Subject: Home service robot for our university's design contest

Hello,

We are a student robotics team. We need one robot, built once, for a machine design contest in a furnished flat: a small wheeled base with an arm, a gripper and a camera. It drives up to a table, finds an object, picks it up and carries it away. We'll build and maintain it ourselves.

The objects are a puzzle cube, drinks cans and similar things, 40 to 70 mm wide and up to 0.4 kg. Their middles stand 450 to 800 mm above the floor. Chair legs keep the base back from the table, so the gripper must reach 400 mm beyond the base's front. It must also hand things over to either side without turning the base, and fold its arm for driving.

The camera must look from at least 1 m above the floor, anywhere from level to straight down. Ours is a USB webcam, 28 mm across and 107 mm long, with a 1/4-20 tripod socket. The robot also carries our laptop, open and in use: 280 x 212 mm, 1.4 kg, with its own battery.

To pass between furniture, the robot may be 480 mm wide with its arm folded and 1,450 mm high. Two of us carry it upstairs, so 20 kg is the limit. It should drive at 0.35 m/s on hard floors and climb 1:12 door ramps. Our chargers are for 12 V, and a contest session lasts 1.5 hours.

People stand close by. We need a stop button that works without any software. When power goes, the arm must not drop and the gripper must not let go. At power-up the robot must know its arm's position without moving.

Cost matters. We want a middle-priced machine: sound standard parts where they exist, and nothing exotic. How it is made, and by whom, is up to you.

Regards,
The robotics team

## Design

**What the flat asks of the robot**

The arm sets the loads. I allow 0.9 kg for the upper arm, 1.1 kg for the forearm and 0.6 kg for the hand, plus the 0.4 kg payload. Links of 255 and 205 mm, and 157 mm from wrist to grip, give 617 mm of reach from a shoulder 587 mm above the floor.

Stretched level, the shoulder carries (0.9 x 0.11 + 1.1 x 0.355 + 0.6 x 0.52 + 0.4 x 0.617) x 9.81 = 10.3 N m. That moment decides the gearing, the turntable's bearings and where the heavy items go.

**Choices of layout**

| Choice | Option | Result |
|---|---|---|
| Base | Wheels and four casters on one rigid floor | At the foot of a 1:12 ramp the drive wheels hang about 7 mm clear. Loses |
| | Drive wheels and rear casters only | The stretched arm puts 1.35 kg m ahead of the axle; battery and laptop put 0.46 behind it. Tips |
| | Wheels and rear casters on a pivoting bogie, front casters on the frame | **Chosen** |
| Arm | Lifting column with a straight arm | Needs 350 mm of lift, and the arm always sticks out 400 mm. Loses |
| | Folding arm on a turntable | **Chosen**: folded, the fingers end about 110 mm ahead of the base |
| Camera | On the hand | Looks from 1 m only with the arm raised, not while it grips. Loses |
| | On a mast and boom | **Chosen** |
| Frame | Slotted aluminium profile | Brackets and screws at every joint, and at every corner of an octagon. Loses |
| | Welded square tube | **Chosen** |

**A base that keeps its tyres down**

The bogie pivots 115 mm behind the axle. At a ramp's foot it has to swing atan(13.4 / 276) = 2.8°, and it has 4.3° or more each way. Two 6.8 N/mm springs near the tyres press it down with 47 N each.

Climbing takes 19.8 kg x 9.81 x 0.083 x 0.06 m / 2 = 0.48 N m per wheel; the motors are rated at 1.5. Each 120 mm wheel runs on its own axle in two 6801 bearings, so the gearmotor only turns it.

The battery and the laptop sit 84 and 103 mm behind the axle. About the front casters' contact, 161 mm ahead of the axle, they hold back 1.3 kg m. The loaded arm tips with 0.86.

**Joints: a spur stage behind every gearmotor**

A 30 mm planetary motor gives 3 N m, too little to drive the shoulder directly. Each joint therefore gets a module 1 spur stage, and one motor type serves all four.

| Joint | Teeth | Needed | Continuous rating |
|---|---|---|---|
| Turntable | 104:26 | 0.9 N m on a 1:12 slope | 4 N m |
| Shoulder | 80:18 | 10.3 N m | 3 x 4.44 x 0.9 = 12 N m |
| Elbow | 66:26 | 4.1 N m | 5.5 N m |
| Wrist | 48:26 | 1.0 N m | 1.6 N m |

The gearboxes take 150 N at the shaft. At peak, the shoulder's teeth push with 18 / 0.040 / cos 20° = 479 N and the elbow's with 258 N. These two shafts get an outboard bearing in a milled bridge; by the lever arms, the shoulder's takes about 282 N and leaves its gearbox 197 N, which is too much. Before release its current limit must come down from 2.1 to about 1.5 A, which still gives 12.8 N m at the shoulder. Wrist and turntable stay near 124 N and need none.

The turntable's two 6805 bearings stand 30 mm apart, so the arm's moment loads each with 10.3 / 0.030 = 343 N, well inside their capacity.

**Links wide enough for the motors**

Each link is a pair of 4 mm plates, 122 mm apart inside for the upper arm and 86 mm for the forearm. A motor with encoder and brake is 95 mm long. It fits across the upper arm, and in the forearm it backs out through windows in the far plate.

**A grip that survives a power cut**

A servo's 28-tooth pinion drives two racks, so the jaws stay parallel and open to 80 mm. Full travel takes 40 / 14 rad = 164° of the servo's 180°.

A 0.54 N/mm spring pulls the jaws shut. On a 40 mm object it pulls with 17 N, shared by both pads, so 0.4 kg stays put from a friction of about 0.23. Half the pull would need 0.45: dry rubber gives that with little to spare, and a wet can may slip. Full opening takes 28 N x 0.014 m = 0.39 of the servo's 0.6 N m.

**Stopping and holding**

The stop button, 615 mm above the floor, drops a self-holding relay that cuts the motor rail and the brakes' feed without firmware. The motors then run on resistors. Each arm motor has a spring-applied brake: 0.015 x 264 = 4.0 N m at the gearbox, or 17.6 N m at the shoulder. Absolute angle sensors on all four joints give the pose at power-up.

Without brakes a stopped robot would creep down a ramp, so both wheel motors have them too: 0.015 x 60 = 0.9 N m holds against 0.48. At speed they would add 2 x 0.9 / 0.06 / 19.4 = 1.5 m/s² to the resistors' 1.9, and the front casters lift at 2.6. A capacitor therefore keeps them off for about 0.3 s, until the resistors have slowed the base to below 0.1 m/s on the level. Down a 1:12 ramp about 0.22 m/s is left, and 1.5 + 1.9 x 0.22 / 0.4 = 2.5 comes close to the casters' limit, so the stop must be tested there too.

**Pieces, materials and processes for a single robot**

With one robot to build, nothing may need a mould or a die.

| Family | Material | Process, and what it asks |
|---|---|---|
| Frame, mast, fork | stainless 304 tube, mostly 20 x 20 x 1 | Sawn, TIG welded; needs no paint; closed tubes need vents |
| Floor, bogie, covers, tray, brackets | aluminium 5052-H32 | Laser cut, bent where needed; plain bends |
| Deck, turntable, link plates | aluminium 6061-T6 | Laser cut, then seats bored |
| Cheeks, ties, bridges, wrist blocks | aluminium 6061-T6 | Milled |
| Turntable, elbow and wrist wheels, racks | aluminium 7075-T6 | Teeth cut, hard anodised |
| Shoulder wheel, motor pinions | 42CrMo4 | Turned, hobbed; steel where tooth load is highest or teeth are few |
| Shafts, axles | steel C45 | Turned |
| Grip pinion | brass | Turned, hobbed |

Bought: gearmotors, servos, wheels, casters, bearings, sensors, battery and fasteners.

**Leads through the turning axis**

Five leads rise through the hollow spindle, which has a rounded rubber bush in each mouth. Clamps below and above take the pull, so only the free length twists over ±90°. The camera's leads run down inside the mast.

**Assembly and service**

1. Weld the frame and set its rivet nuts.
2. Hang the bogie under the floor plate and bolt the floor to the ring.
3. Slide in the tray with its stacked boards.
4. Build the turntable's bearings on the deck and screw the deck on.
5. Build hand, forearm and upper arm, close the cheeks round them and screw these to the turntable.
6. Add boom, stop button, battery and laptop.

The battery comes out to the rear once the laptop, the rear cover with its two screws, the fuse, the black lead and the clamp are off; the clamp's long bolts need the laptop's room. The boom slides in slots for height and reach.

**Check against the brief**

| Target | Verdict |
|---|---|
| Width 480 mm | Met: 420 over the ring, about 432 with the laptop's lead |
| Height 1,450 mm | Met: 1,232, and about 1,290 while the camera tilts |
| 20 kg | Not shown yet. The estimate is 19.4 kg: 18.9 for the pieces with the laptop, 0.5 for leads and the boards' components; to be weighed. Only 0.6 kg is left, and the gear covers must be added to the sum before release, so the laptop's 1.4 kg should come off for the stairs |
| 0.4 kg payload | Met at full reach by the torques above |
| Objects 40 to 70 mm | Met: jaws open to 80 mm |
| 400 mm beyond the front | Met: about 450 mm at both 450 and 800 mm height, hand level |
| Either side | Turning met: ±90°. Stability is open: the far tyre's 31 N is an estimate, to be confirmed with a loaded arm before release |
| Arm folds for driving | Met: fingers about 110 mm ahead of the base |
| Camera 1 m up, level to down | Met: lens at 1,218 mm level, 1,167 mm looking down |
| Webcam carried | Met: tripod screw |
| Laptop carried open | To be tested: the shelf has hook-and-loop strips, but a lid 192 mm high has to stand upright and clears the mast's foot by only 5 mm |
| 0.35 m/s, 1:12 ramp | Met: 0.40 m/s; 0.48 of 1.5 N m |
| 12 V, 1.5 h | Met: 48 W for 1.5 h takes 72 Wh. At this current a lead battery gives about 64% of its rating: 92 of 144 Wh from the 12 Ah one, where 7 Ah would give only 54 |
| Stop without software | To be tested, with the wheel brakes' delay; the relay circuit needs no firmware |
| Arm holds without power | Met: the brake holds 17.6 N m at the shoulder against 10.3 |
| Grip holds without power | To be tested: a 40 mm object needs a friction of about 0.23 |
| Pose at power-up | Met: the sensors are absolute over 360°, and the stops keep every joint's travel below 190° |
| Middle price | Open: not costed; bought parts, welding, milling and gear cutting must be priced before anything is ordered |

Trade-offs I accept:

- With the loaded arm out to the side, the far tyre keeps an estimated 31 N and lifts on a cross slope of about 10°. Ramps and sills are for a folded arm, so the controller locks the wheels until the angle sensors show it folded. That lock has to work before the first drive.
- Objects much thinner than 40 mm may slip without power.
- The hand can't roll.

One need I don't accept as missed: people stand close by, and the gears are open to dust and fingers. Covers must shut off every mesh; their room beside the plates has to be worked out. The model below doesn't have them yet, and they hold up its release for building.

design.py (build123d, millimetres) builds the pieces and their assembly, and ends with product, the parts list, where each made piece names the folder of its shop programs. Its other words: bodies: what moves as one, the first standing still; joins: how the copies of a body hold; joints: a tree, each at 0 in the pose drawn; stops: copies that meet at the end of a range; couples: gears, screws, belts and cables; rolls: how it runs on the floor; springs: their two ends; cables: drawn only; order: each copy with the way it comes from, and how far; show: about six seconds of the product at work; along: threaded on before the wire is fixed; in_place: wound, tied or threaded where it sits; yearly: how many are made in a year; spec: the ratings, loads, sizes and flows of such a product; turn: leaves its place by turning; drives: what moves each axis; tools: tool points with their payload; tolerances: datums, sizes and fits that matter, by piece. Part 1 of 4:

FILE: design.py
"""Home service robot: a welded tube chassis on two driven wheels and four casters, a four-axis plate arm with a parallel gripper, and a camera on a boom."""

from functools import cache
from math import acos, asin, atan2, cos, degrees, hypot, pi, radians, sin, tan

from build123d import *


# ---------------------------------------------------------------- screws and holes
PITCH = {3: 0.5, 4: 0.7, 5: 0.8, 6: 1.0}
CLEAR = {3: 3.4, 4: 4.5, 5: 5.5, 6: 6.6}
CSK_D = {3: 6.8, 4: 9.1}  # countersinks, ISO 10642
DOWEL_D = 4
EDGE = 0.3  # chamfer on turned edges and on seats
SLIP, GRIP, TIGHT = 0.03, 0.01, 0.02  # play of a spigot; grip of a bearing's outer ring, and play of its inner one; grip of a pressed rod

# ---------------------------------------------------------------- frame
TUBE, FLAT_TUBE, BRACE_TUBE, WALL, TUBE_R = 20, 10, 10, 1, 1.5
BASE_WIDTH, FLOOR_Z, FLOOR_T = 420, 95, 3  # FLOOR_Z: top of the floor plate
RING_R = (BASE_WIDTH - TUBE) / 2  # to the middle of a side
RING_SIDE = 2 * RING_R * tan(radians(22.5))
RING_TOP = FLOOR_Z + FLAT_TUBE
RING_BOLTS = 110
PORTAL_X, FRONT_Y = 32, 77
TOWER_TOP, SHELF_TOP = 490, 255
TOP_Z, SHELF_Z = TOWER_TOP - TUBE / 2, SHELF_TOP - TUBE / 2
PORTAL_FRONT, PORTAL_BACK = PORTAL_X + TUBE / 2, PORTAL_X - TUBE / 2
RUNNER, RUNNER_Y, BRACE_LEG = 100, 100, 52
SHELF_RAIL_X = PORTAL_BACK - RUNNER - TUBE / 2
MAST_X, MAST_TOP, PRONG_X, FORK_Z = -77, 1200, 26, 970
SLOT_W, FORK_SLOT, FORK_SLOT_Z = 5.5, 170, 1085
CRUSH_SLEEVE, SLEEVE_SLOT_W = (9, TUBE - WALL), 9.5  # the sleeve goes on the boom's bolt through the far wall's wider slot, and bears on the near wall
BEAM_HOLE = 12  # way of the camera's leads
ACCESS_D = 8.5  # lets a bolt's head down on to the ring's lower wall
RIVET_NUT_D, RIVET_NUT_HEAD, RIVET_NUT_L, RIVET_NUT_THREAD = 6, 7, 10.5, 6  # M4
CLINCH = {4: (5.4, 7.9), 5: (6.4, 8.7)}  # hole and body of self-clinching nuts
VENT_D = 3  # lets the air out of a closed tube while it is welded
DECK_T = 4
DECK_TOP = TOWER_TOP + DECK_T
DECK_SIDE_BOLTS, DECK_FRONT_BOLT = (56, 175), 54
DECK_BOLTS = [(x, s * FRONT_Y) for x in DECK_SIDE_BOLTS for s in (-1, 1)] + [(RING_R, s * DECK_FRONT_BOLT) for s in (-1, 1)]

# ---------------------------------------------------------------- running gear
WHEEL_D, WHEEL_W, RIM_D, WHEEL_Y = 120, 24, 104, 162  # WHEEL_Y: inner face
AXLE_Z = WHEEL_D / 2
WHEEL_SLOT = (126, 30)
WHEEL_HEX, HEX_DEPTH, WHEEL_WEB, WHEEL_NUT = 17, 8, 8, (18, 6)  # 17 mm hexagon and M12 x 1 nut, as on 1:8 model cars
MOTOR_SHAFT = 8  # of all six gearmotors
DRIVE_D, DRIVE_L, DRIVE_PCD, DRIVE_PILOT, DRIVE_SHAFT, SHAFT_FLAT = 36, 84, 28, 22, 20, 3  # 36 mm planetary gearmotor with a D shaft
AXLE_BEARING, AXLE_SPAN, CLIP_ROOM, AXLE_PLAY = (12, 21, 5), 19.5, 6.5, 0.3  # two 6801 carry each wheel; AXLE_SPAN: over both
CLIP_GROOVE, CLIP_LAND = (11.5, 1.1), 2  # DIN 471
AXLE_BORE, AXLE_DRIVE, AXLE_THREAD = 8.2, 16, 9  # the bore keeps the broached D short
CASTER_H, CASTER_WHEEL, CASTER_TRAIL, CASTER_PLATE_T, CASTER_PITCH = 68, 50, 20, 2, 38
CASTER_X, CASTER_Y, REAR_CASTER_X, REAR_CASTER_Y = RING_R - CASTER_PITCH / 2, 68, -170, 80
CASTER_AT = [(x, s * y) for x, y in ((CASTER_X, CASTER_Y), (REAR_CASTER_X, REAR_CASTER_Y)) for s in (-1, 1)]
CASTER_HOLES = [(x * CASTER_PITCH / 2, y * CASTER_PITCH / 2) for x in (-1, 1) for y in (-1, 1)]
CASTER_SPACER = FLOOR_Z - FLOOR_T - CASTER_H
# A bogie carries both drives and the rear casters. The frame stands on its pivot, on two springs near the tyres and on the front casters, so
# the tyres bear 95 N with the arm folded and 80 N with it stretched out, and follow sills and ramps
BOGIE_X, BOGIE_Z, BOGIE_Y, BOGIE_T, BOGIE_R = -115, 50, 150, 4, 5  # the pivot; outer face of the flanges; inside radius
BOGIE_BEND, BOGIE_TAIL, BOGIE_EAR, BOGIE_RELIEF, BOGIE_HOLE = (-133, -26), 28, 22, 3, 20
BOGIE_WINDOW, BOGIE_WINDOW_X = (70, 216, 15), -101
BOGIE_FLAT, BOGIE_FOLD_Z, BOGIE_TOP = BOGIE_Y - BOGIE_T - BOGIE_R, CASTER_H - BOGIE_R, CASTER_H + BOGIE_T  # where the bend leaves the web, and the flange
BOGIE_RANGE = (-4.4, 4.3)  # its ears against the floor plate, its tail against the buffer
BOGIE_SPRING_AT = [(-40, s * 128) for s in (-1, 1)]  # a screw's head centres each end
BOGIE_SPRING_D, BOGIE_SPRING_WIRE, BOGIE_SPRING_COILS, BOGIE_SPRING_FREE, BOGIE_SPRING_L = 13, 1.5, 5, 27, FLOOR_Z - FLOOR_T - BOGIE_TOP
PIVOT_D, PIVOT_BUSH, PIVOT_FLANGE, PIVOT_PLAY = 8, 10, (15, 1), 0.5
HANGER_T, HANGER_W, HANGER_FOOT, HANGER_DROP = 3, 44, 28, 52
HANGER_Y, HANGER_HOLES = BOGIE_Y + PIVOT_FLANGE[1] + PIVOT_PLAY, [(-18, -13), (-18, 13)]
BUFFER, BUFFER_X = (16, 14), -187
DRIVE_FACE_Y = BOGIE_Y - BOGIE_T - AXLE_SPAN - CLIP_ROOM
LARGE_WASHER = (15, 1.2)  # for M5

# ---------------------------------------------------------------- battery box and electronics
BOX_L, BOX_W, BOX_H, BOX_T, BOX_FOOT = 300, 176, 111, 1.5, 18
BOX_SPLIT, BOX_SEAM = -10, 1  # the rear of the cover comes off for the battery
COVER_HOLES = [(BOX_L / 2 + 11, s * 60) for s in (-1, 1)]
BOX_SIDE_L, BOX_SIDE_H, BOX_SIDE_HOLES = 290, BOX_H - BOX_T, (-100, 100)
BATTERY, BATTERY_X, BATTERY_PAD = (98, 151, 94), -83.5, (50, 50, 3)  # 12 V 12 Ah
CLAMP_SPAN, CLAMP_W, CLAMP_T = 107, 20, 4
DUCT_X, DUCT_D = 52, 26  # cable holes in floor and cover
FLOOR_VENT, FLOOR_VENT_X, FLOOR_HOLE, FLOOR_HOLE_AT = 45, 5, 20, [(-120, -114), (-120, 114), (179, 0)]  # set clear of the battery's clamp and the box's feet
TRAY_X, TRAY_L, TRAY_T, PANEL_Y, PANEL_H = 127, 124, 2, 120, 46
TRAY_TOP = SHELF_TOP + TRAY_T
TRAY_BOLTS = [(x, y) for x in (-16, 44) for y in (-FRONT_Y, FRONT_Y)]
PANEL_Z = 24  # height of the controls over the tray's underside
RESET_X, RELEASE_X, SWITCH_X, FUSE_X, JACK_X = -49, -27, 0, 27, 49
STOP_D, SWITCH_D, FUSE_D, BUTTON_D, JACK_D, PANEL_NUT = 22, 20, 12, 12, 8, 3
STOP_Y, STOP_H, STOP_SHELF, STOP_BACK, STOP_W, STOP_T, STOP_BOLTS = 160, 110, 50, 28, 44, 3, 24  # the stop button faces up over the portal's left end
BATTERY_FUSE, TAB = (40, 14, 10), (6.3, 10, 5)
BOARD, BOARD_T, BOARD_R, BOARD_HOLE = 110, 1.6, 3, 3.2
BOARD_HOLES = [(x, y) for x in (-50, 50) for y in (-50, 50)]
FIRST_STANDOFF, STANDOFF = 10, 25
BOARD_Z = [TRAY_TOP + FIRST_STANDOFF + k * (STANDOFF + BOARD_T) for k in range(4)]
MOTOR_SOCKET_Y, SERVO_SOCKET_Y, BUS_SOCKET_Y, USB_Y = (-18, 18), (26, 39), (-11.5, 11.5), -32
POWER_IN_X, POWER_OUT_X, BATTERY_IN_X, STOP_IN_X, BUTTONS_IN_X, CHARGE_IN_X = 32, (-26, -10, 6), -5, -36, -22, 34
LAPTOP, LAPTOP_X, LID = (212, 280, 16), -103, (7, 192)
TAPE = (80, 18, 2)  # hook-and-loop strips
BATTERY_TOP = FLOOR_Z + BATTERY_PAD[2] + BATTERY[2]
HUB, HUB_Z = (12, 20, 55), 345

# ---------------------------------------------------------------- arm: axes and pose
J1_X, SHOULDER_Z = 100, 587
UPPER_L, FORE_L, GRIP_X = 255, 205, 157
SHOULDER_POSE, ELBOW_POSE, WRIST_POSE = 126, 134, 20  # above forward; folded from straight; up from straight
J1_RANGE, ELBOW_RANGE, WRIST_RANGE, OVERRUN = 90, 145, 90, 2
SHOULDER_OVERRUN, ELBOW_OVERRUN = 0.6, 0.2  # at the folded ends, where the stops meet before the elbow reaches the mast or the forearm the upper arm's tie
OPENING, FULL_OPENING = 57, 80

# ---------------------------------------------------------------- arm: gears (module 1, 20 degrees), motors, bearings
MODULE, PRESSURE, BACKLASH = 1, 20, 0.08
PINION_Z, SHOULDER_PINION_Z, GRIP_PINION_Z, PINION_W = 26, 18, 28, 7
TURN_WHEEL_Z, SHOULDER_WHEEL_Z, ELBOW_WHEEL_Z, WRIST_WHEEL_Z = 104, 80, 66, 48
TURN_CD = MODULE * (TURN_WHEEL_Z + PINION_Z) / 2
SHOULDER_CD = MODULE * (SHOULDER_WHEEL_Z + SHOULDER_PINION_Z) / 2
ELBOW_CD = MODULE * (ELBOW_WHEEL_Z + PINION_Z) / 2
WRIST_CD = MODULE * (WRIST_WHEEL_Z + PINION_Z) / 2
GEARBOX, CAN, ENCODER, BRAKE = (30, 36), (24, 37), (26, 11), (26, 11)  # diameter and length
MOTOR_PILOT, MOTOR_PCD, SHAFT_COLLAR = 14, 24, (10, 3)
KEY, KEY_DEPTH = 2, 1  # DIN 6885: its width, and the depth of the pinion's keyway
PINION_BOSS, PINION_RECESS, END_WASHER = (13, 2), (11, 3), (10, 1)  # screw and washer hold the pinion against the shaft's collar
BRIDGE_BEARING, BRIDGE_FLANGE, BRIDGE_SPACER = (14, 4), (15.6, 0.8), 2  # MF148 carries the end of the shoulder's motor shaft
BRIDGE_H, BRIDGE_T, BRIDGE_R, BRIDGE_LEG, BRIDGE_GAP, BRIDGE_SCREWS = 15, 4, 9, 5.5, 23, [(6, -17), (6, 17)]
# Another carries the end of the elbow's: of the teeth's 258 N at peak it takes 165 N, and leaves the gearbox 93 N
ELBOW_BRIDGE_H, ELBOW_BRIDGE_T, ELBOW_BRIDGE_GAP, ELBOW_BRIDGE_SCREWS, ELBOW_SPACER = 13, 3.5, 30, [(0, -21), (0, 21)], 3.5
JOURNAL, BEARING_D, BEARING_W, BEARING_FLANGE, ABUTMENT = 10, 19, 5, 21, 12.6  # F6800
SEAT, PUSH_FIT = BEARING_D - GRIP, JOURNAL - GRIP
STOP_SLOT_W, STOP_SLOT_DEPTH = 7.4, 4  # arc slots for the stop screws' heads
TURN_STOP_R, SHOULDER_STOP_R, ELBOW_STOP_R, WRIST_STOP_R = 40, 30, 17, 16
TURN_STOP = (180 - J1_RANGE - OVERRUN, 180 + J1_RANGE + OVERRUN)
SHOULDER_STOP = (180 - OVERRUN, 180 + SHOULDER_POSE + SHOULDER_OVERRUN)
ELBOW_STOP = (-ELBOW_RANGE - ELBOW_OVERRUN, OVERRUN)
WRIST_STOP = (180 - WRIST_RANGE - OVERRUN, 180 + WRIST_RANGE + OVERRUN)
SENSOR, SENSOR_POCKET, SENSOR_EAR, SENSOR_PITCH = (22, 11), (15, 6.6), (8, 2.5), 30  # absolute angle sensors on shoulder, elbow and wrist
MAGNET_HEAD, MAGNET_SCREW = (10, 4), 12  # their magnets lie in the heads of M6 screws
RING_MAGNET, READ_HEAD, READ_HEAD_X, READ_HOLES, READ_SPACER = (39, 2.5), (12, 28, 6), 26.5, [(26.5, -9), (26.5, 9)], 24  # the turntable's sensor

# ---------------------------------------------------------------- turntable
GAP = 1  # between a gear and the plate beside it
TURN_WHEEL_H, TABLE_T, MOTOR_POCKET = 10, 6, 2
TABLE_Z = DECK_TOP + TURN_WHEEL_H + GAP
TABLE_TOP = TABLE_Z + TABLE_T
TABLE_FRONT, TABLE_SIDE, TABLE_TAIL = 42, -66, -100
HOUSING_D, HOUSING_PCD, HOUSING_Z, HOUSING_FLANGE = 46, 56, 461, 6
TURN_BEARING, TURN_SHOULDER = (25, 37, 7), 23  # 6805
SPINDLE_Z, SPINDLE_BORE, SPINDLE_PILOT, SPINDLE_PCD, SPINDLE_THREAD = 447, 18, 24, 34, 13
NUT_SPACER, LOCKNUT = 4, (38, 7)
CHEEK_Y, CHEEK_T, CHEEK_R, CHEEK_FOOT, FOOT_T, GUSSET_T, GUSSET_H, CHEEK_FILLET = 74, 6, 39, 18, 6, 5, 46, 3.5
CHEEK_H, TABLE_W = SHOULDER_Z - TABLE_TOP, 2 * (CHEEK_Y + CHEEK_FOOT)
FOOT_HOLE_Y, FOOT_SCREW_X, FOOT_DOWEL_X = 12, 26, 10
PIN_D, PIN_GRIP, SHOULDER_PCD, WHEEL_T = 20, 0.04, 38, 8

# ---------------------------------------------------------------- links
PLATE_T = 4
UPPER_Y = CHEEK_Y - WHEEL_T - GAP  # outer faces
FORE_Y = UPPER_Y - PLATE_T - ELBOW_BRIDGE_H - GAP
UPPER_IN, FORE_IN = UPPER_Y - PLATE_T, FORE_Y - PLATE_T
UPPER_R, FORE_R = (38, 31.5), (31, 24)  # radii of the two ends
UPPER_WINDOWS = [((83, 15), (108, 14.5)), ((147, 14), (204, 13))]  # the two ends of each: place and radius
FORE_WINDOWS = [((80, 12), (134, 11))]
FORE_FAR_WINDOWS = [((ELBOW_CD, 14), (84, 12)), ((119, 11), (FORE_L - WRIST_CD, 14))]  # the motors back out into them
TIE_T, TIE_W, TIE_SCREWS, TIE_INSET, TIE_BAR, TIE_END, TIE_THREAD = 6, 34, 24, 6, 6, 14, 10
UPPER_TIES, FORE_TIES = [(82, -1), (140, -1), (160, 1)], [(98, 1), (112, -1)]  # place along the link, and which edge
FORE_SPACER_D, FORE_SPACER_AT = 6, [(FORE_L - WRIST_CD, s * 20) for s in (-1, 1)]  # either side of the wrist motor
ELBOW_PILOT, ELBOW_HUB, ELBOW_PCD, ELBOW_THREAD = 26, 58, 50, 14
ELBOW_BODY, ELBOW_COLLAR, ELBOW_WAIST = 14, (20, 6), 39  # the shaft has a collar at the far plate, and one near its middle
WRIST_BODY, WRIST_HUB, WRIST_FLAT = 12, (20, 7), 0.6

# ---------------------------------------------------------------- the arm's leads
# Rubber-lined clamps grip them over the boards, on the turntable and on the upper arm. Between the first two they twist over 180 mm,
# through a rounded bush in each mouth of the spindle; between the last two they bend across the shoulder's axis
LOOM_CLAMP, ARM_CLAMP, P_CLIP_W, P_CLIP_WALL, P_CLIP_TAB, P_CLIP_REACH = 10, 9, 12, 2.2, 1.2, 13  # bores that squeeze five leads and four; P_CLIP_REACH: screw to leads
JOINT_LEAD_D, GRIP_LEAD_D = 4, 3
LOOM_STEP, ARM_STEP, ARM_TWIST = 80, 102, 45  # degrees between the joints' leads round the bundles of five and of four, and by which the latter is turned
CLAMP_BAR_X, CLAMP_BAR_Z, CLAMP_BAR_W, CLAMP_BAR_T = TRAY_X + BOARD_HOLES[0][0], BOARD_Z[-1] + BOARD_T + STANDOFF, 14, 3
TABLE_CLAMP_AT, TABLE_CLAMP_SPACER, ARM_CLAMP_AT = (P_CLIP_REACH, 30), (8, 10), (45, -P_CLIP_REACH)
SPINDLE_BUSH_BORE, SPINDLE_BUSH_FLANGE, SPINDLE_BUSH_L = 14, (22, 2), 8

# ---------------------------------------------------------------- hand
PALM_Z, PALM_T, PALM_BACK, PALM_STEP, PALM_FRONT = 17, 3, 0, 28, 79
BLOCK_Y, BLOCK_T, BLOCK_R, BLOCK_L, BLOCK_SCREWS = 30, 8, 12, 26, (9, 21)
SERVO_X, ROD_D, ROD_PLATE_T, ROD_PLATE_SCREW = 53, 6, 6, 10
RACK_OFFSET, RACK_Z, LOW_ROD_Z = 20, 7, -10  # guide rods
RACK_L, RACK_BACK, RACK_H, RACK_SCREW = 54, 5, 18, 6
RACK_PITCH_X = RACK_OFFSET - MODULE * GRIP_PINION_Z / 2
CARRIER_T, CARRIER_FRONT, CARRIER_BEAM, FINGER_H = 6, 112, -3, 32
FINGER_T, FINGER_X, PAD_X, PAD_T = 3, (84, 170), 118, 2
FINGER_SCREWS = [(x, z) for x in (91, 105) for z in (-9, 9)]
HAND_IN = FULL_OPENING / 2 + PAD_T + FINGER_T + CARRIER_T + 2  # room for the rack screws' heads
SERVO, SERVO_HOLES = (40, 20), [(x, y) for x in (-34, 14) for y in (-5, 5)]  # standard size; holes from the output
SERVO_SHIFT, SERVO_TAB, HORN_FACE, HORN_PCD, HORN_PILOT = -10, 2.5, 14, 14, 8
GRIP_PINION_W, CUBE, CUBE_Z = 6, 57, 7
# A spring pulls the jaws shut, so that they keep their load without power
SPRING_AT, SPRING_D, SPRING_WIRE, SPRING_COILS, SPRING_FREE, ANCHOR = (38, -9.5), 10, 1, 26, 42, (9, 2)
JAW_Y = OPENING / 2 + PAD_T + FINGER_T  # inner faces of the carriers
SPRING_L = JAW_Y + HAND_IN - 2 * ANCHOR[1]

# ---------------------------------------------------------------- boom and camera
BOOM_X, BOOM_L, BOOM_Z, BOOM_H, BOOM_T = -175, 470, 1149, 15, 6
BOOM_SLOT, BOOM_SLOT_PITCH, BOOM_SLOT_X = 90, 99, -79
TILT_X, TILT_Z, HEAD_BOLTS, HEAD_T = 345, 1168, (272, 287), 3
CAMERA_BRACKET_T, CAMERA_SHELF, CAMERA_AT = 2, 30, (-30, 18)  # shelf's top over the tilt axis; the tripod screw behind it and across
CAMERA_D, CAMERA_ENDS, CAMERA_H, CAMERA_WINDOW = 28, (-72, 35), 20, (10, 9, 1.5)
BOOM_TIE, BOOM_TIE_X = [(-16, -7.5), (-10, -7.5), (-4.5, 3), (-4.5, 7), (-12, 12.5), (-16, 12.5)], (68, 96)  # cable ties round boom and leads
LEAD_TIE, LEAD_TIE_X = [(-10, -7.5), (-10, 12.5), (-16, 12.5), (-16, -7.5)], (-60, 42)  # white ties beside mast and prong
BEAM_TIE, BEAM_TIE_Y = [(-10, -10), (10.5, -10), (26.5, -2), (26.5, 4), (14, 10), (-10, 10)], (-125, -160)  # and round beam and spare lead
CLIP_FOOT, FORE_CLIP_X, TRAY_CLIP_Y, BUSH_BORE = 12, 102, -79, 13  # cable clips, and the bush in the mast's top
TRIPOD_D = 6.35  # 1/4-20 UNC, ISO 1222

# ---------------------------------------------------------------- turned shapes: (diameter, length) from z = 0, outside and inside
AXLE_SEAT = (AXLE_BEARING[1] - GRIP, AXLE_BEARING[2])
AXLE_HOUSING = [(DRIVE_D, CLIP_ROOM + AXLE_SPAN)], [(DRIVE_PILOT + SLIP, CLIP_ROOM), AXLE_SEAT, (19, AXLE_SPAN - 2 * AXLE_BEARING[2]), AXLE_SEAT]
AXLE_JOURNAL = CLIP_LAND + CLIP_GROOVE[1] + AXLE_PLAY + AXLE_SPAN
WHEEL_AXLE = [(AXLE_BEARING[0] - GRIP, AXLE_JOURNAL), (14, WHEEL_Y - 2 - BOGIE_Y + BOGIE_T), (20, HEX_DEPTH + 2), (AXLE_BEARING[0] - GRIP, WHEEL_WEB + WHEEL_NUT[1] + 1)], []
AXLE_L = sum(length for _, length in WHEEL_AXLE[0])
TURN_HOUSING = ([(HOUSING_D, TOWER_TOP - HOUSING_FLANGE - HOUSING_Z), (66, HOUSING_FLANGE), (HOUSING_D - SLIP, 2 * DECK_T)],
                [(TURN_BEARING[1] - GRIP, TURN_BEARING[2]), (33, TURN_SHOULDER), (TURN_BEARING[1] - GRIP, TURN_BEARING[2])])
TURN_SPINDLE = ([(TURN_BEARING[0] - GRIP, SPINDLE_THREAD - 3), (22.6, 3), (TURN_BEARING[0] - GRIP, 38), (28.5, GAP), (44, TABLE_T), (SPINDLE_PILOT - SLIP, TABLE_T - 1)],
                [(SPINDLE_BORE, TABLE_TOP - 1 - SPINDLE_Z)])
NUT_RING = [(28.5, NUT_SPACER)], [(TURN_BEARING[0] + 0.1, NUT_SPACER)]
BEARING_SPACER = [(28.5, TURN_SHOULDER)], [(TURN_BEARING[0] + 0.1, TURN_SHOULDER)]  # the nut clamps the inner rings on it, not through the balls
TURN_WHEEL = [(90, TURN_WHEEL_H - PINION_W), (MODULE * (TURN_WHEEL_Z + 2), PINION_W)], [(HOUSING_D, TURN_WHEEL_H)]
SHOULDER_WHEEL = [(MODULE * (SHOULDER_WHEEL_Z + 2), WHEEL_T)], [(25, 2), (PIN_D - SLIP - PIN_GRIP, WHEEL_T - 2)]
SHOULDER_FLANGE = [(50, WHEEL_T)], SHOULDER_WHEEL[1]
SHOULDER_PIN = [(PUSH_FIT, BEARING_W + 0.5), (ABUTMENT, 1), (24, 1), (PIN_D - SLIP, WHEEL_T - 2 + CHEEK_T)], []
ELBOW_WHEEL = [(MODULE * (ELBOW_WHEEL_Z + 2), WHEEL_T), (ELBOW_HUB, ELBOW_BRIDGE_H - WHEEL_T), (ELBOW_PILOT - SLIP, PLATE_T)], [(BEARING_FLANGE + 1, ELBOW_BRIDGE_H), (SEAT, PLATE_T)]
ELBOW_JOURNAL = UPPER_Y - 0.5 - FORE_IN
ELBOW_SHAFT = [(PUSH_FIT, ELBOW_JOURNAL), ELBOW_COLLAR, (ELBOW_BODY, ELBOW_WAIST), ELBOW_COLLAR, (ELBOW_BODY, 2 * (FORE_IN - ELBOW_COLLAR[1]) - ELBOW_WAIST), (PUSH_FIT, ELBOW_JOURNAL)], []
ELBOW_SLEEVE = [(ABUTMENT, ELBOW_BRIDGE_H)], [(JOURNAL + 0.1, ELBOW_BRIDGE_H)]
FORE_SPACER = [(FORE_SPACER_D, 2 * FORE_IN)], []
WRIST_WHEEL = [(MODULE * (WRIST_WHEEL_Z + 2), PINION_W), WRIST_HUB], [(JOURNAL + SLIP, PINION_W + WRIST_HUB[1])]
WRIST_SHAFT = [(JOURNAL + GRIP, BEARING_W + 0.5), (WRIST_BODY, 2 * (FORE_Y - BEARING_W)), (PUSH_FIT, BEARING_W + GAP + PINION_W + WRIST_HUB[1])], []  # the far bearing is pressed on
PINION_L = PINION_BOSS[1] + PINION_W
SHOULDER_SHAFT_L = PLATE_T + BRIDGE_H - BRIDGE_FLANGE[1] + 0.2  # its end washer leaves the bearing 0.2 to float
ELBOW_MOTOR_SHAFT_L = PLATE_T + ELBOW_BRIDGE_H - 0.5  # its pinion and spacer have 0.2 to float between collar and bearing
JOINT_SHAFT_L = SHAFT_COLLAR[1] + PINION_L - PINION_RECESS[1] - 0.3
JOINT_PINION = [PINION_BOSS, (MODULE * (PINION_Z + 2), PINION_W)], [(MOTOR_SHAFT + SLIP, PINION_L - PINION_RECESS[1]), PINION_RECESS]
SHOULDER_PINION = [PINION_BOSS, (MODULE * (SHOULDER_PINION_Z + 2), PINION_W)], [(MOTOR_SHAFT + SLIP, PINION_L)]
GRIP_PINION = [(MODULE * (GRIP_PINION_Z + 2), GRIP_PINION_W)], [(HORN_PILOT + 0.1, GRIP_PINION_W)]
WRIST_FLATS = [FORE_Y + 0.5 + y for y in (-BLOCK_Y - BLOCK_T / 2, BLOCK_Y + BLOCK_T / 2, FORE_Y + GAP + PINION_W + WRIST_HUB[1] / 2)]

# ---------------------------------------------------------------- tubes: length on the centre line, the two mitres, height
TUBES = {
    "ring_side": (RING_SIDE, -22.5, 22.5, FLAT_TUBE),
    "post": (TOP_Z - RING_TOP, 0, 45, TUBE),
    "portal_beam": (2 * RING_R, -45, 45, TUBE),
    "cross_beam": (2 * RING_R - TUBE, 0, 0, TUBE),
    "top_rail": (RING_R - PORTAL_FRONT, 0, 45, TUBE),
    "front_rail": (2 * FRONT_Y - TUBE, 0, 0, TUBE),
    "middle_rail": (RING_R - TUBE / 2 - PORTAL_FRONT, 0, 0, TUBE),
    "shelf_arm": (RUNNER + TUBE, 0, 0, TUBE),
    "shelf_runner": (RUNNER, 0, 0, FLAT_TUBE),
    "mast_foot": (PORTAL_BACK - MAST_X, 0, 45, TUBE),
    "mast": (MAST_TOP - TOP_Z, -45, 0, TUBE),
    "fork_bar": (PRONG_X - MAST_X - TUBE / 2, 0, 45, TUBE),
    "prong": (MAST_TOP - FORK_Z, -45, 0, TUBE),
    "brace": (BRACE_LEG / cos(radians(45)), -45, 45, BRACE_TUBE),
}
RING_HOLES = [(RING_SIDE + s * RING_BOLTS) / 2 for s in (-1, 1)]
TOP_RAIL_HOLES = [x - PORTAL_FRONT for x in DECK_SIDE_BOLTS]
FRONT_RAIL_HOLES = [FRONT_Y - TUBE / 2 + s * DECK_FRONT_BOLT for s in (-1, 1)]
MIDDLE_RAIL_HOLES = sorted({TRAY_X + x - PORTAL_FRONT for x, _ in TRAY_BOLTS})
PORTAL_HOLES = [RING_R + STOP_Y + s * STOP_BOLTS / 2 for s in (-1, 1)]

# ---------------------------------------------------------------- bent sheet: the middle line in x and z, and the thickness
BOGIE_HANGER = [(-HANGER_FOOT, HANGER_T / 2), (HANGER_T / 2, HANGER_T / 2), (HANGER_T / 2, HANGER_DROP)], HANGER_T
STOP_BRACKET = [(-TUBE / 2, STOP_T / 2), (STOP_H - STOP_T / 2, STOP_T / 2), (STOP_H - STOP_T / 2, STOP_SHELF)], STOP_T
BOX_COVER, BATTERY_COVER = [([(x + BOX_SEAM / 2, BOX_H - BOX_T / 2), ((BOX_L - BOX_T) / 2, BOX_H - BOX_T / 2), ((BOX_L - BOX_T) / 2, BOX_T / 2), (BOX_L / 2 + BOX_FOOT, BOX_T / 2)], BOX_T)
                            for x in (BOX_SPLIT, -BOX_SPLIT)]
BOX_SIDE = [(-BOX_FOOT, BOX_T / 2), (-BOX_T / 2, BOX_T / 2), (-BOX_T / 2, BOX_SIDE_H)], BOX_T
BOARD_TRAY = [(-FRONT_Y - TUBE / 2, TRAY_T / 2), (PANEL_Y - TRAY_T / 2, TRAY_T / 2), (PANEL_Y - TRAY_T / 2, PANEL_H)], TRAY_T
CAMERA_BRACKET = [(-15, CAMERA_BRACKET_T / 2), (CAMERA_SHELF - CAMERA_BRACKET_T / 2, CAMERA_BRACKET_T / 2), (CAMERA_SHELF - CAMERA_BRACKET_T / 2, 28)], CAMERA_BRACKET_T
BOX_SIDE_HOLE_X = -11

DOWN, UP = (Align.CENTER, Align.CENTER, Align.MAX), (Align.CENTER, Align.CENTER, Align.MIN)


# ================================================================ sketches and features that several pieces share
def polar(r, angle):
    return r * cos(radians(angle)), r * sin(radians(angle))


def circle_of(d, count, start=0, at=(0, 0)):
    """The places of a bolt circle."""
    return [(at[0] + x, at[1] + y) for x, y in (polar(d / 2, start + k * 360 / count) for k in range(count))]


def holes(d, places):
    """Through holes along z."""
    with Locations(*places):
        Hole(d / 2)


def seats(d, places, top):
    """Through bores with a lead-in at z = 0 and at top."""
    holes(d, places)
    with Locations(*[place for p in places for place in (Pos(*p, top), Pos(*p) * Rot(180, 0, 0))]):
        Cone(d / 2, d / 2 + EDGE, EDGE, align=DOWN, mode=Mode.SUBTRACT)


def tapped(d, depth):
    """A blind thread down from each current place, and its core hole."""
    Cylinder(d / 2, depth, align=DOWN, mode=Mode.SUBTRACT)
    Cylinder((d - PITCH[d]) / 2, depth + 3 * PITCH[d], align=DOWN, mode=Mode.SUBTRACT)


def countersunk(d=3):
    CounterSinkHole(CLEAR[d] / 2, CSK_D[d] / 2, counter_sink_angle=90)


def turned_outline(shape):
    """The half section (r, z) of a turned shape, with its outer corners chamfered."""
    sides = []
    for steps in shape:
        z, side = 0, []
        for d, length in steps:
            side += [(d / 2, z), (d / 2, z + length)]
            z += length
        sides.append(side)
    corners = sides[0] + (sides[1][::-1] or [(0, sides[0][-1][1]), (0, 0)])
    outline = []
    for before, (r, z), after in zip(corners[-1:] + corners, corners, corners[1:] + corners[:1]):
        come, go = Vector(r - before[0], z - before[1]), Vector(after[0] - r, after[1] - z)
        if r and come.cross(go).Z > 0:
            outline += [tuple(Vector(r, z) + way.normalized() * EDGE)[:2] for way in (-come, go)]
        else:
            outline.append((r, z))
    return outline


def turned(shape):
    with BuildSketch(Plane.XZ) as half:
        Polygon(*turned_outline(shape), align=None)
    return half.sketch


def gear_outline(teeth):
    """Involute teeth, one of them on +x; the blank gives the tips."""
    pitch = MODULE * teeth / 2
    base, root, tip = pitch * cos(radians(PRESSURE)), pitch - 1.25 * MODULE, pitch + 1.05 * MODULE
    involute = lambda r: tan(acos(min(base / r, 1))) - acos(min(base / r, 1))
    half = lambda r: degrees((pi * MODULE / 2 - BACKLASH) / (2 * pitch) + involute(pitch) - involute(r))
    radii = [root + (tip - root) * k / 5 for k in range(6)]
    edges = []
    for k in range(teeth):
        a, b = k * 360 / teeth, (k + 1) * 360 / teeth
        rise, fall = [polar(r, a - half(r)) for r in radii], [polar(r, a + half(r)) for r in radii[::-1]]
        edges += [Edge.make_spline([Vector(p) for p in rise]), Edge.make_line(rise[-1], fall[0]), Edge.make_spline([Vector(p) for p in fall]),
                  Edge.make_line(fall[-1], polar(root, b - half(root)))]
    return Face(Wire(edges))


def stop_slot(r, ends, z):
    with BuildSketch(Plane.XY.offset(z)) as slot:
        SlotArc(Edge.make_three_point_arc(*(polar(r, a) for a in (ends[0], sum(ends) / 2, ends[1]))), STOP_SLOT_W)
    return slot.sketch


def d_section(play=0):
    """The section of a wheel motor's shaft, its flat toward +x."""
    with BuildSketch() as section:
        Circle((MOTOR_SHAFT + play) / 2)
        with Locations((SHAFT_FLAT + play / 2, 0)):
            Rectangle(MOTOR_SHAFT, MOTOR_SHAFT, align=(Align.MIN, Align.CENTER), mode=Mode.SUBTRACT)
    return section.sketch


def keyed_section(play=0):
    """The section of a joint motor's shaft, its key toward +x."""
    with BuildSketch() as section:
        Circle((MOTOR_SHAFT + play) / 2)
        Rectangle(MOTOR_SHAFT / 2 + KEY_DEPTH - (0 if play else 0.1), KEY + play, align=(Align.MIN, Align.CENTER))
    return section.sketch


def hexagon(across, z=0):
    with BuildSketch(Plane.XY.offset(z)) as outline:
        RegularPolygon(across / 2, 6, major_radius=False)
    return outline.sketch


def tapered(first, second):
    """Two circles on the x axis, each (place, radius), and their tangents."""
    (x0, r0), (x1, r1) = first, second
    a = degrees(acos((r0 - r1) / (x1 - x0)))
    p, q = Vector(x0, 0) + polar(r0, a), Vector(x1, 0) + polar(r1, a)
    with BuildSketch() as outline:
        with BuildLine():
            ThreePointArc(p, (x0 - r0, 0), (p.X, -p.Y))
            Line((p.X, -p.Y), (q.X, -q.Y))
            ThreePointArc((q.X, -q.Y), (x1 + r1, 0), q)
            Line(q, p)
        make_face()
    return outline.sketch


def rounded(corners, r):
    with BuildSketch() as outline:
        Polygon(*corners, align=None)
        fillet(outline.vertices(), r)
    return outline.sketch if outline.sketch.faces()[0].normal_at().Z > 0 else rounded(corners[::-1], r)


def bent(shape):
    """The section of a bent sheet; the inside radius is one thickness."""
    line, t = shape
    with BuildSketch(Plane.XZ) as section:
        with BuildLine():
            FilletPolyline(*line, radius=1.5 * t)
        trace(line_width=t)
    return section.sketch


def tie_place(length, radii, s, edge):
    """Middle and slope of a cross tie that lies along one edge of a link plate."""
    slope = asin((radii[0] - radii[1]) / length)
    return s, edge * ((radii[0] - TIE_INSET) / cos(slope) - s * tan(slope)), -edge * degrees(slope)


def tie_holes(length, radii, ties):
    places = [tie_place(length, radii, *tie) for tie in ties]
    return [p for x, y, slope in places for p in circle_of(TIE_SCREWS, 2, slope, (x, y))]


UPPER_TIE_HOLES, FORE_TIE_HOLES = tie_holes(UPPER_L, UPPER_R, UPPER_TIES), tie_holes(FORE_L, FORE_R, FORE_TIES) + FORE_SPACER_AT


def motor_holes(x):
    return circle_of(MOTOR_PCD, 4, 45, (x, 0))


def sensor_holes(x):
    return circle_of(SENSOR_PITCH, 2, 90, (x, 0))


# ================================================================ frame: stainless tube, sawn and TIG welded
def tube(name, width=TUBE):
    """Along x, mitred in the xy plane."""
    length, start, end, height = TUBES[name]
    with BuildPart() as part:
        with BuildSketch(Plane.YZ.offset(-width)):
            RectangleRounded(width, height, TUBE_R)
            RectangleRounded(width - 2 * WALL, height - 2 * WALL, TUBE_R - WALL, mode=Mode.SUBTRACT)
        extrude(amount=length + 2 * width)
        split(bisect_by=Plane((0, 0, 0), z_dir=polar(1, -start)), keep=Keep.TOP)
        split(bisect_by=Plane((length, 0, 0), z_dir=polar(1, -end)), keep=Keep.BOTTOM)
    return part.part


def vented(name, width=TUBE):
    """A tube with a vent hole in the middle of its -y wall."""
    with BuildPart() as part:
        add(tube(name, width))
        with Locations(Plane.XZ.offset(width / 2) * Pos(TUBES[name][0] / 2, 0)):
            Hole(VENT_D / 2, 2 * WALL)
    return part.part


def rail(name, places):
    """A tube with holes for rivet nuts in its +y wall."""
    with BuildPart() as part:
        add(tube(name))
        with Locations(*[Plane((x, TUBE / 2, 0), z_dir=(0, 1, 0)) for x in places]):
            CounterSinkHole(RIVET_NUT_D / 2, RIVET_NUT_HEAD / 2, 2 * WALL, counter_sink_angle=90)
    return part.part


def fork_slot(width):
    with BuildSketch() as slot:
        SlotCenterToCenter(FORK_SLOT - SLOT_W, width)
    return slot.sketch


def slotted(name, foot_z, far_side):
    with BuildPart() as part:
        add(tube(name))
        for width, side in ((SLOT_W, -far_side), (SLEEVE_SLOT_W, far_side)):
            extrude(Pos(FORK_SLOT_Z - foot_z, 0) * fork_slot(width), side * TUBE, mode=Mode.SUBTRACT)
    return part.part


def make_ring_side():
    return vented("ring_side")


def make_ring_corner():
    with BuildPart() as part:
        add(tube("ring_side"))
        with Locations(*[(x, 0, FLAT_TUBE / 2) for x in RING_HOLES]):
            CounterBoreHole(CLEAR[4] / 2, ACCESS_D / 2, 2 * WALL)
    return part.part


def make_post():
    return tube("post")


def make_portal_beam():
    with BuildPart() as part:
        add(tube("portal_beam"))
        holes(BEAM_HOLE, [(RING_R, 0)])
        with Locations(*[Plane((x, 0, -TUBE / 2), z_dir=(0, 0, -1)) for x in PORTAL_HOLES]):
            CounterSinkHole(RIVET_NUT_D / 2, RIVET_NUT_HEAD / 2, 2 * WALL, counter_sink_angle=90)
    return part.part


def make_cross_beam():
    return vented("cross_beam")


def make_top_rail():
    return rail("top_rail", TOP_RAIL_HOLES)


def make_front_rail():
    return rail("front_rail", FRONT_RAIL_HOLES)


def make_middle_rail():
    return rail("middle_rail", MIDDLE_RAIL_HOLES)


def make_shelf_arm():
    return tube("shelf_arm")


def make_shelf_runner():
    return vented("shelf_runner")


def make_brace():
    return vented("brace", BRACE_TUBE)


def make_mast_foot():
    return tube("mast_foot")


def make_mast():
    return slotted("mast", TOP_Z, -1)


def make_fork_bar():
    return tube("fork_bar")


def make_prong():
    return slotted("prong", FORK_Z, 1)


# ================================================================ floor, wheels, battery box, tray
RING_PLACES = [Rot(0, 0, 45 * k) * Pos(-RING_SIDE / 2, RING_R, FLOOR_Z + FLAT_TUBE / 2) for k in range(8)]
RING_BOLT_AT = [tuple((place * Pos(x, 0)).position)[:2] for place in RING_PLACES[1::2] for x in RING_HOLES]
HANGER_BOLT_AT = [(BOGIE_X + y, s * (HANGER_Y + x)) for s in (-1, 1) for x, y in HANGER_HOLES]
BOX_BOLT_AT = [(x, s * (BOX_W / 2 - BOX_T - BOX_SIDE_HOLE_X)) for s in (-1, 1) for x in BOX_SIDE_HOLES]
COVER_BOLT_AT = [(s * x, y) for s in (1, -1) for x, y in COVER_HOLES]
CASTER_BOLT_AT, REAR_CASTER_BOLT_AT = [[(cx + x, cy + y) for cx, cy in pair for x, y in CASTER_HOLES] for pair in (CASTER_AT[:2], CASTER_AT[2:])]
DRIVE_HOLES = circle_of(DRIVE_PCD, 4, 45)
CLAMP_BOLT_AT = [(BATTERY_X + s * CLAMP_SPAN / 2, 0) for s in (-1, 1)]


def make_floor_plate():
    with BuildPart() as part:
        with BuildSketch() as plan:
            RegularPolygon(BASE_WIDTH / 2, 8, major_radius=False, rotation=22.5)
            fillet(plan.vertices(), 3)
            with Locations(*[(0, s * (WHEEL_Y + WHEEL_W / 2)) for s in (-1, 1)]):
                RectangleRounded(*WHEEL_SLOT, 8, mode=Mode.SUBTRACT)
        extrude(amount=FLOOR_T)
        holes(CLEAR[4], RING_BOLT_AT + HANGER_BOLT_AT + BOX_BOLT_AT)
        with Locations(*[(*p, FLOOR_T) for p in CASTER_BOLT_AT]):
            countersunk(4)
        holes(CLINCH[4][0], COVER_BOLT_AT)
        holes(CLINCH[5][0], CLAMP_BOLT_AT)
        holes(CLEAR[5], BOGIE_SPRING_AT)
        holes(DUCT_D, [(DUCT_X, 0)])
        holes(FLOOR_VENT, [(FLOOR_VENT_X, 0)])
        holes(FLOOR_HOLE, FLOOR_HOLE_AT)
    return part.part


def bogie_web():
    """Its plan between the two bends."""
    side = [(BOGIE_BEND[1], BOGIE_FLAT), (BOGIE_BEND[0], BOGIE_FLAT), (REAR_CASTER_X - BOGIE_TAIL, REAR_CASTER_Y + BOGIE_TAIL)]
    with BuildSketch() as plan:
        Polygon(*side, *[(x, -y) for x, y in side[::-1]], align=None)
        fillet([v for v in plan.vertices() if v.X < BOGIE_BEND[0] - 1], 5)
        with Locations((BOGIE_WINDOW_X, 0)):
            RectangleRounded(*BOGIE_WINDOW, mode=Mode.SUBTRACT)
    return plan.sketch


def bogie_flange():
    """Its side view, in x and z, below the bend; the ear round the axle stands ahead of the bend."""
    rear, front = BOGIE_BEND
    low, high, notch = AXLE_Z - BOGIE_EAR, AXLE_Z + BOGIE_EAR, BOGIE_FOLD_Z - BOGIE_RELIEF
    with BuildSketch() as side:
        with BuildLine():
            Polyline((front, notch), (front, BOGIE_FOLD_Z), (rear, BOGIE_FOLD_Z), (rear, low), (BOGIE_EAR, low), (BOGIE_EAR, high), (front + 2 * BOGIE_RELIEF, high), (front + 2 * BOGIE_RELIEF, notch))
            ThreePointArc((front + 2 * BOGIE_RELIEF, notch), (front + BOGIE_RELIEF, notch - BOGIE_RELIEF), (front, notch))
        make_face()
        fillet([v for v in side.vertices() if not low < v.Y < high], 5)
        with Locations((0, AXLE_Z)):
            Circle(BOGIE_HOLE / 2, mode=Mode.SUBTRACT)
    return side.sketch


def make_bogie():
    """Its axes and origin are the robot's."""
    with BuildPart() as part:
        extrude(Pos(0, 0, CASTER_H) * bogie_web(), BOGIE_T, dir=(0, 0, 1))
        with BuildSketch(Plane.YZ.offset(BOGIE_BEND[0])), Locations((BOGIE_FLAT, BOGIE_FOLD_Z)):
            Circle(BOGIE_R + BOGIE_T)
            Circle(BOGIE_R, mode=Mode.SUBTRACT)
            Rectangle(BOGIE_R + BOGIE_T, BOGIE_R + BOGIE_T, align=Align.MIN, mode=Mode.INTERSECT)
        extrude(amount=BOGIE_BEND[1] - BOGIE_BEND[0])
        extrude(Plane.XZ.offset(-BOGIE_Y) * bogie_flange(), BOGIE_T, dir=(0, -1, 0))
        mirror(about=Plane.XZ)
        holes(CLINCH[4][0], REAR_CASTER_BOLT_AT)
        holes(CLEAR[5], BOGIE_SPRING_AT)
        with Locations(Plane.XZ):
            holes(CLEAR[3], [(x, AXLE_Z + z) for x, z in DRIVE_HOLES])
            holes(PIVOT_BUSH - TIGHT, [(BOGIE_X, BOGIE_Z)])
    return part.part


def coil_spring(d, wire, length):
    with BuildPart() as part:
        Cylinder(d / 2, length, align=UP)
        Hole(d / 2 - wire)
    return part.part


def make_bogie_spring():
    """6.8 N/mm: it presses with 47 N on a level floor, and with 9 N and 85 N at the bogie's stops."""
    return coil_spring(BOGIE_SPRING_D, BOGIE_SPRING_WIRE, BOGIE_SPRING_L)


def make_bogie_hanger():
    with BuildPart() as part:
        extrude(bent(BOGIE_HANGER), HANGER_W / 2, both=True)
        fillet(part.edges().filter_by(Axis.X).group_by(Axis.Z)[-1] + part.edges().filter_by(Axis.Z).group_by(Axis.X)[0], 5)
        holes(CLEAR[4], HANGER_HOLES)
        with Locations(Plane.YZ):
            holes(CLEAR[5], [(0, FLOOR_Z - FLOOR_T - BOGIE_Z)])
    return part.part


def make_axle_housing():
    with BuildPart() as part:
        revolve(turned(AXLE_HOUSING), Axis.Z)
        holes(CLEAR[3], DRIVE_HOLES)
    return part.part


def make_wheel_axle():
    """The motor's shaft only turns it; M12 x 1 at the outer end."""
    with BuildPart() as part:
        revolve(turned(WHEEL_AXLE), Axis.Z)
        extrude(hexagon(WHEEL_HEX), AXLE_L, mode=Mode.INTERSECT)
        with BuildSketch(Plane.XY.offset(CLIP_LAND)):
            Circle(AXLE_BEARING[0])
            Circle(CLIP_GROOVE[0] / 2, mode=Mode.SUBTRACT)
        extrude(amount=CLIP_GROOVE[1], mode=Mode.SUBTRACT)
        extrude(d_section(2 * SLIP), AXLE_L, mode=Mode.SUBTRACT)
        with Locations((0, 0, AXLE_DRIVE)):
            Cylinder(AXLE_BORE / 2, AXLE_L, align=UP, mode=Mode.SUBTRACT)
            Cone(0, AXLE_BORE / 2, 0.3 * AXLE_BORE, align=DOWN, mode=Mode.SUBTRACT)
    return part.part


def cover_half(shape):
    with BuildPart() as part:
        extrude(bent(shape), BOX_W / 2, both=True)
        ends = part.edges().filter_by(Axis.Z).group_by(Axis.X)
        fillet(ends[0] + ends[-1], 3)
        holes(CLEAR[4], COVER_HOLES)
    return part.part


def make_box_cover():
    with BuildPart() as part:
        add(cover_half(BOX_COVER))
        holes(DUCT_D, [(DUCT_X, 0)])
    return part.part


def make_battery_cover():
    return cover_half(BATTERY_COVER)


def make_box_side():
    with BuildPart() as part:
        extrude(bent(BOX_SIDE), BOX_SIDE_L / 2, both=True)
        fillet(part.edges().filter_by(Axis.X).group_by(Axis.Z)[-1] + part.edges().filter_by(Axis.Z).group_by(Axis.X)[0], 3)
        holes(CLEAR[4], [(BOX_SIDE_HOLE_X, y) for y in BOX_SIDE_HOLES])
    return part.part


def make_battery_clamp():
    with BuildPart() as part:
        with BuildSketch():
            SlotCenterToCenter(CLAMP_SPAN, CLAMP_W)
        extrude(amount=CLAMP_T)
        holes(CLEAR[5], circle_of(CLAMP_SPAN, 2))
    return part.part


def make_board_tray():
    """Its x runs across the robot, toward the control panel."""
    with BuildPart() as part:
        extrude(bent(BOARD_TRAY), TRAY_L / 2, both=True)
        fillet(part.edges().filter_by(Axis.X).group_by(Axis.Z)[-1] + part.edges().filter_by(Axis.Z).group_by(Axis.X)[0], 5)
        holes(CLEAR[4], [(y, -x) for x, y in TRAY_BOLTS])
        holes(CLEAR[3], BOARD_HOLES)
        with Locations(Plane.YZ):
            for x, d in ((RESET_X, BUTTON_D), (RELEASE_X, BUTTON_D), (SWITCH_X, SWITCH_D), (FUSE_X, FUSE_D), (JACK_X, JACK_D)):
                holes(d + 0.3, [(-x, PANEL_Z)])
    return part.part


def make_clamp_bar():
    """Lies across the two rear standoffs, over the top board."""
    span = BOARD_HOLES[1][1] - BOARD_HOLES[0][1]
    with BuildPart() as part:
        with BuildSketch():
            SlotCenterToCenter(span, CLAMP_BAR_W, rotation=90)
        extrude(amount=CLAMP_BAR_T)
        holes(CLEAR[3], circle_of(span, 2, 90))
        holes(CLEAR[4], [(0, -P_CLIP_REACH)])
    return part.part


def make_stop_bracket():
    """Its x is up from the portal beam's middle, its z to the rear."""
    with BuildPart() as part:
        extrude(bent(STOP_BRACKET), STOP_W / 2, both=True)
        fillet(part.edges().filter_by(Axis.X).group_by(Axis.Z)[-1] + part.edges().filter_by(Axis.Z).group_by(Axis.X)[0], 5)
        holes(CLEAR[4], circle_of(STOP_BOLTS, 2, 90))
        with Locations(Plane.YZ):
            holes(STOP_D + 0.3, [(0, STOP_BACK)])
    return part.part


def bare_board():
    with BuildPart() as part:
        with BuildSketch():
            RectangleRounded(BOARD, BOARD, BOARD_R)
        extrude(amount=BOARD_T)
        holes(BOARD_HOLE, BOARD_HOLES)
    return part.part


def make_control_board():
    """Serial link, the stop circuit's latch, two motor relays, and the servos' 6 V supply."""
    return bare_board()


def make_drive_board():
    """Two bridges, with their braking resistors, their fused brake output and their encoder and sensor inputs."""
    return bare_board()

# ================================================================ turntable
def make_deck():
    """Its origin is on the turntable's axis."""
    with BuildPart() as part:
        with BuildSketch(), Locations((PORTAL_BACK - J1_X, 0)):
            RectangleRounded(RING_R + TUBE / 2 - PORTAL_BACK, 2 * FRONT_Y + TUBE, 2, align=(Align.MIN, Align.CENTER))
        extrude(amount=DECK_T)
        seats(HOUSING_D, [(0, 0)], DECK_T)
        holes(CLEAR[4], circle_of(HOUSING_PCD, 4, 45) + [(x - J1_X, y) for x, y in DECK_BOLTS])
    return part.part


def make_turn_housing():
    with BuildPart() as part:
        revolve(turned(TURN_HOUSING), Axis.Z)
        holes(CLEAR[4], circle_of(HOUSING_PCD, 4, 45))
        holes(3, READ_HOLES)
    return part.part


def make_turn_spindle():
    """Hollow for the arm's cables; M25 x 1.5 at the lower end."""
    with BuildPart() as part:
        revolve(turned(TURN_SPINDLE), Axis.Z)
        holes(4, circle_of(SPINDLE_PCD, 6))
    return part.part


def make_nut_ring():
    with BuildPart() as part:
        revolve(turned(NUT_RING), Axis.Z)
    return part.part


def make_bearing_spacer():
    with BuildPart() as part:
        revolve(turned(BEARING_SPACER), Axis.Z)
    return part.part


def make_turn_wheel():
    with BuildPart() as part:
        revolve(turned(TURN_WHEEL), Axis.Z)
        extrude(gear_outline(TURN_WHEEL_Z), TURN_WHEEL_H, mode=Mode.INTERSECT)
        holes(4, circle_of(HOUSING_PCD, 4, 45))
        extrude(stop_slot(TURN_STOP_R, TURN_STOP, TURN_WHEEL_H), -STOP_SLOT_DEPTH, mode=Mode.SUBTRACT)
    return part.part


FOOT_SCREW_AT = [(x, s * (CHEEK_Y + FOOT_HOLE_Y)) for s in (-1, 1) for x in (-FOOT_SCREW_X, FOOT_SCREW_X)]
FOOT_DOWEL_AT = [(x, s * (CHEEK_Y + FOOT_HOLE_Y)) for s in (-1, 1) for x in (-FOOT_DOWEL_X, FOOT_DOWEL_X)]


def make_turntable():
    half = TABLE_W / 2
    with BuildPart() as part:
        with BuildSketch() as plan:
            with BuildLine():
                Polyline((TABLE_SIDE, -half), (TABLE_FRONT, -half), (TABLE_FRONT, half), (TABLE_SIDE, half))
                ThreePointArc((TABLE_SIDE, half), (TABLE_TAIL, 0), (TABLE_SIDE, -half))
            make_face()
            fillet(plan.vertices(), 2)
        extrude(amount=TABLE_T)
        seats(SPINDLE_PILOT, [(0, 0)], TABLE_T)
        holes(CLEAR[4], circle_of(SPINDLE_PCD, 6))
        holes(4, FOOT_SCREW_AT + [(-TURN_STOP_R, 0), TABLE_CLAMP_AT])
        holes(DOWEL_D - TIGHT, FOOT_DOWEL_AT)
        seats(MOTOR_PILOT, [(-TURN_CD, 0)], TABLE_T - MOTOR_POCKET)
        with Locations((-TURN_CD, 0, TABLE_T)):
            Hole(GEARBOX[0] / 2 + 0.5, MOTOR_POCKET)
        with Locations(*[Pos(p) * Rot(180, 0, 0) for p in motor_holes(-TURN_CD)]):
            countersunk()
    return part.part


# ================================================================ shoulder
def make_cheek():
    """Lies on its inner face; y is up from the turntable."""
    with BuildPart() as part:
        with BuildSketch():
            Rectangle(2 * CHEEK_R, GUSSET_H, align=(Align.CENTER, Align.MIN))
            with Locations((0, FOOT_T)):
                RectangleRounded(2 * (CHEEK_R - GUSSET_T), 2 * GUSSET_H, CHEEK_FILLET, align=(Align.CENTER, Align.MIN), mode=Mode.SUBTRACT)
        extrude(amount=CHEEK_FOOT)
        with BuildSketch(Plane.YZ):
            Polygon((FOOT_T, CHEEK_FOOT), (GUSSET_H, CHEEK_T), (GUSSET_H, CHEEK_FOOT), align=None)
        extrude(amount=CHEEK_R, both=True, mode=Mode.SUBTRACT)
        with BuildSketch():
            Rectangle(2 * CHEEK_R, CHEEK_H, align=(Align.CENTER, Align.MIN))
            with Locations((0, CHEEK_H)):
                Circle(CHEEK_R)
        extrude(amount=CHEEK_T)
        seats(PIN_D, [(0, CHEEK_H)], CHEEK_T)
        holes(CLEAR[4], circle_of(SHOULDER_PCD, 6, 30, (0, CHEEK_H)))
        with Locations(Plane.XZ):
            holes(CLEAR[4], [(x, FOOT_HOLE_Y) for x in (-FOOT_SCREW_X, FOOT_SCREW_X)])
            holes(DOWEL_D + SLIP, [(x, FOOT_HOLE_Y) for x in (-FOOT_DOWEL_X, FOOT_DOWEL_X)])
    return part.part


def make_shoulder_wheel():
    with BuildPart() as part:
        revolve(turned(SHOULDER_WHEEL), Axis.Z)
        extrude(gear_outline(SHOULDER_WHEEL_Z), WHEEL_T, mode=Mode.INTERSECT)
        holes(4, circle_of(SHOULDER_PCD, 6, 30))
        extrude(stop_slot(SHOULDER_STOP_R, SHOULDER_STOP, 0), STOP_SLOT_DEPTH, mode=Mode.SUBTRACT)
    return part.part


def make_shoulder_flange():
    with BuildPart() as part:
        revolve(turned(SHOULDER_FLANGE), Axis.Z)
        holes(4, circle_of(SHOULDER_PCD, 6, 30))
    return part.part


def make_shoulder_pin():
    """Pressed into its wheel or flange; the thread takes the sensor's magnet."""
    with BuildPart() as part:
        revolve(turned(SHOULDER_PIN), Axis.Z)
        Hole((6 - PITCH[6]) / 2)
        with Locations(Rot(180, 0, 0)):
            tapped(6, ELBOW_THREAD)
    return part.part


def pinion(blank, teeth):
    with BuildPart() as part:
        revolve(turned(blank), Axis.Z)
        extrude(gear_outline(teeth), PINION_L, mode=Mode.INTERSECT)
        extrude(keyed_section(SLIP), PINION_L, mode=Mode.SUBTRACT)
    return part.part


def make_shoulder_pinion():
    return pinion(SHOULDER_PINION, SHOULDER_PINION_Z)


def make_joint_pinion():
    return pinion(JOINT_PINION, PINION_Z)


def make_pinion_bridge():
    """Lies on its back, the bearing's seat on z. The bearing centres it on the motor's shaft before its screws are tightened."""
    with BuildPart() as part:
        for x, y in BRIDGE_SCREWS:
            extrude(Rot(0, 0, degrees(atan2(y, x))) * tapered((0, BRIDGE_R), (hypot(x, y), BRIDGE_LEG)), BRIDGE_H, dir=(0, 0, 1))
        fillet(part.edges().filter_by(Axis.Z).filter_by(lambda edge: abs(edge.center().Y) < 0.01 and edge.center().X > 0), 8)
        with Locations((0, 0, BRIDGE_T)):
            Box(4 * BRIDGE_R, BRIDGE_GAP, BRIDGE_H, align=UP, mode=Mode.SUBTRACT)
        seats(BRIDGE_BEARING[0] - GRIP, [(0, 0)], BRIDGE_T)
        holes(CLEAR[4], BRIDGE_SCREWS)
    return part.part
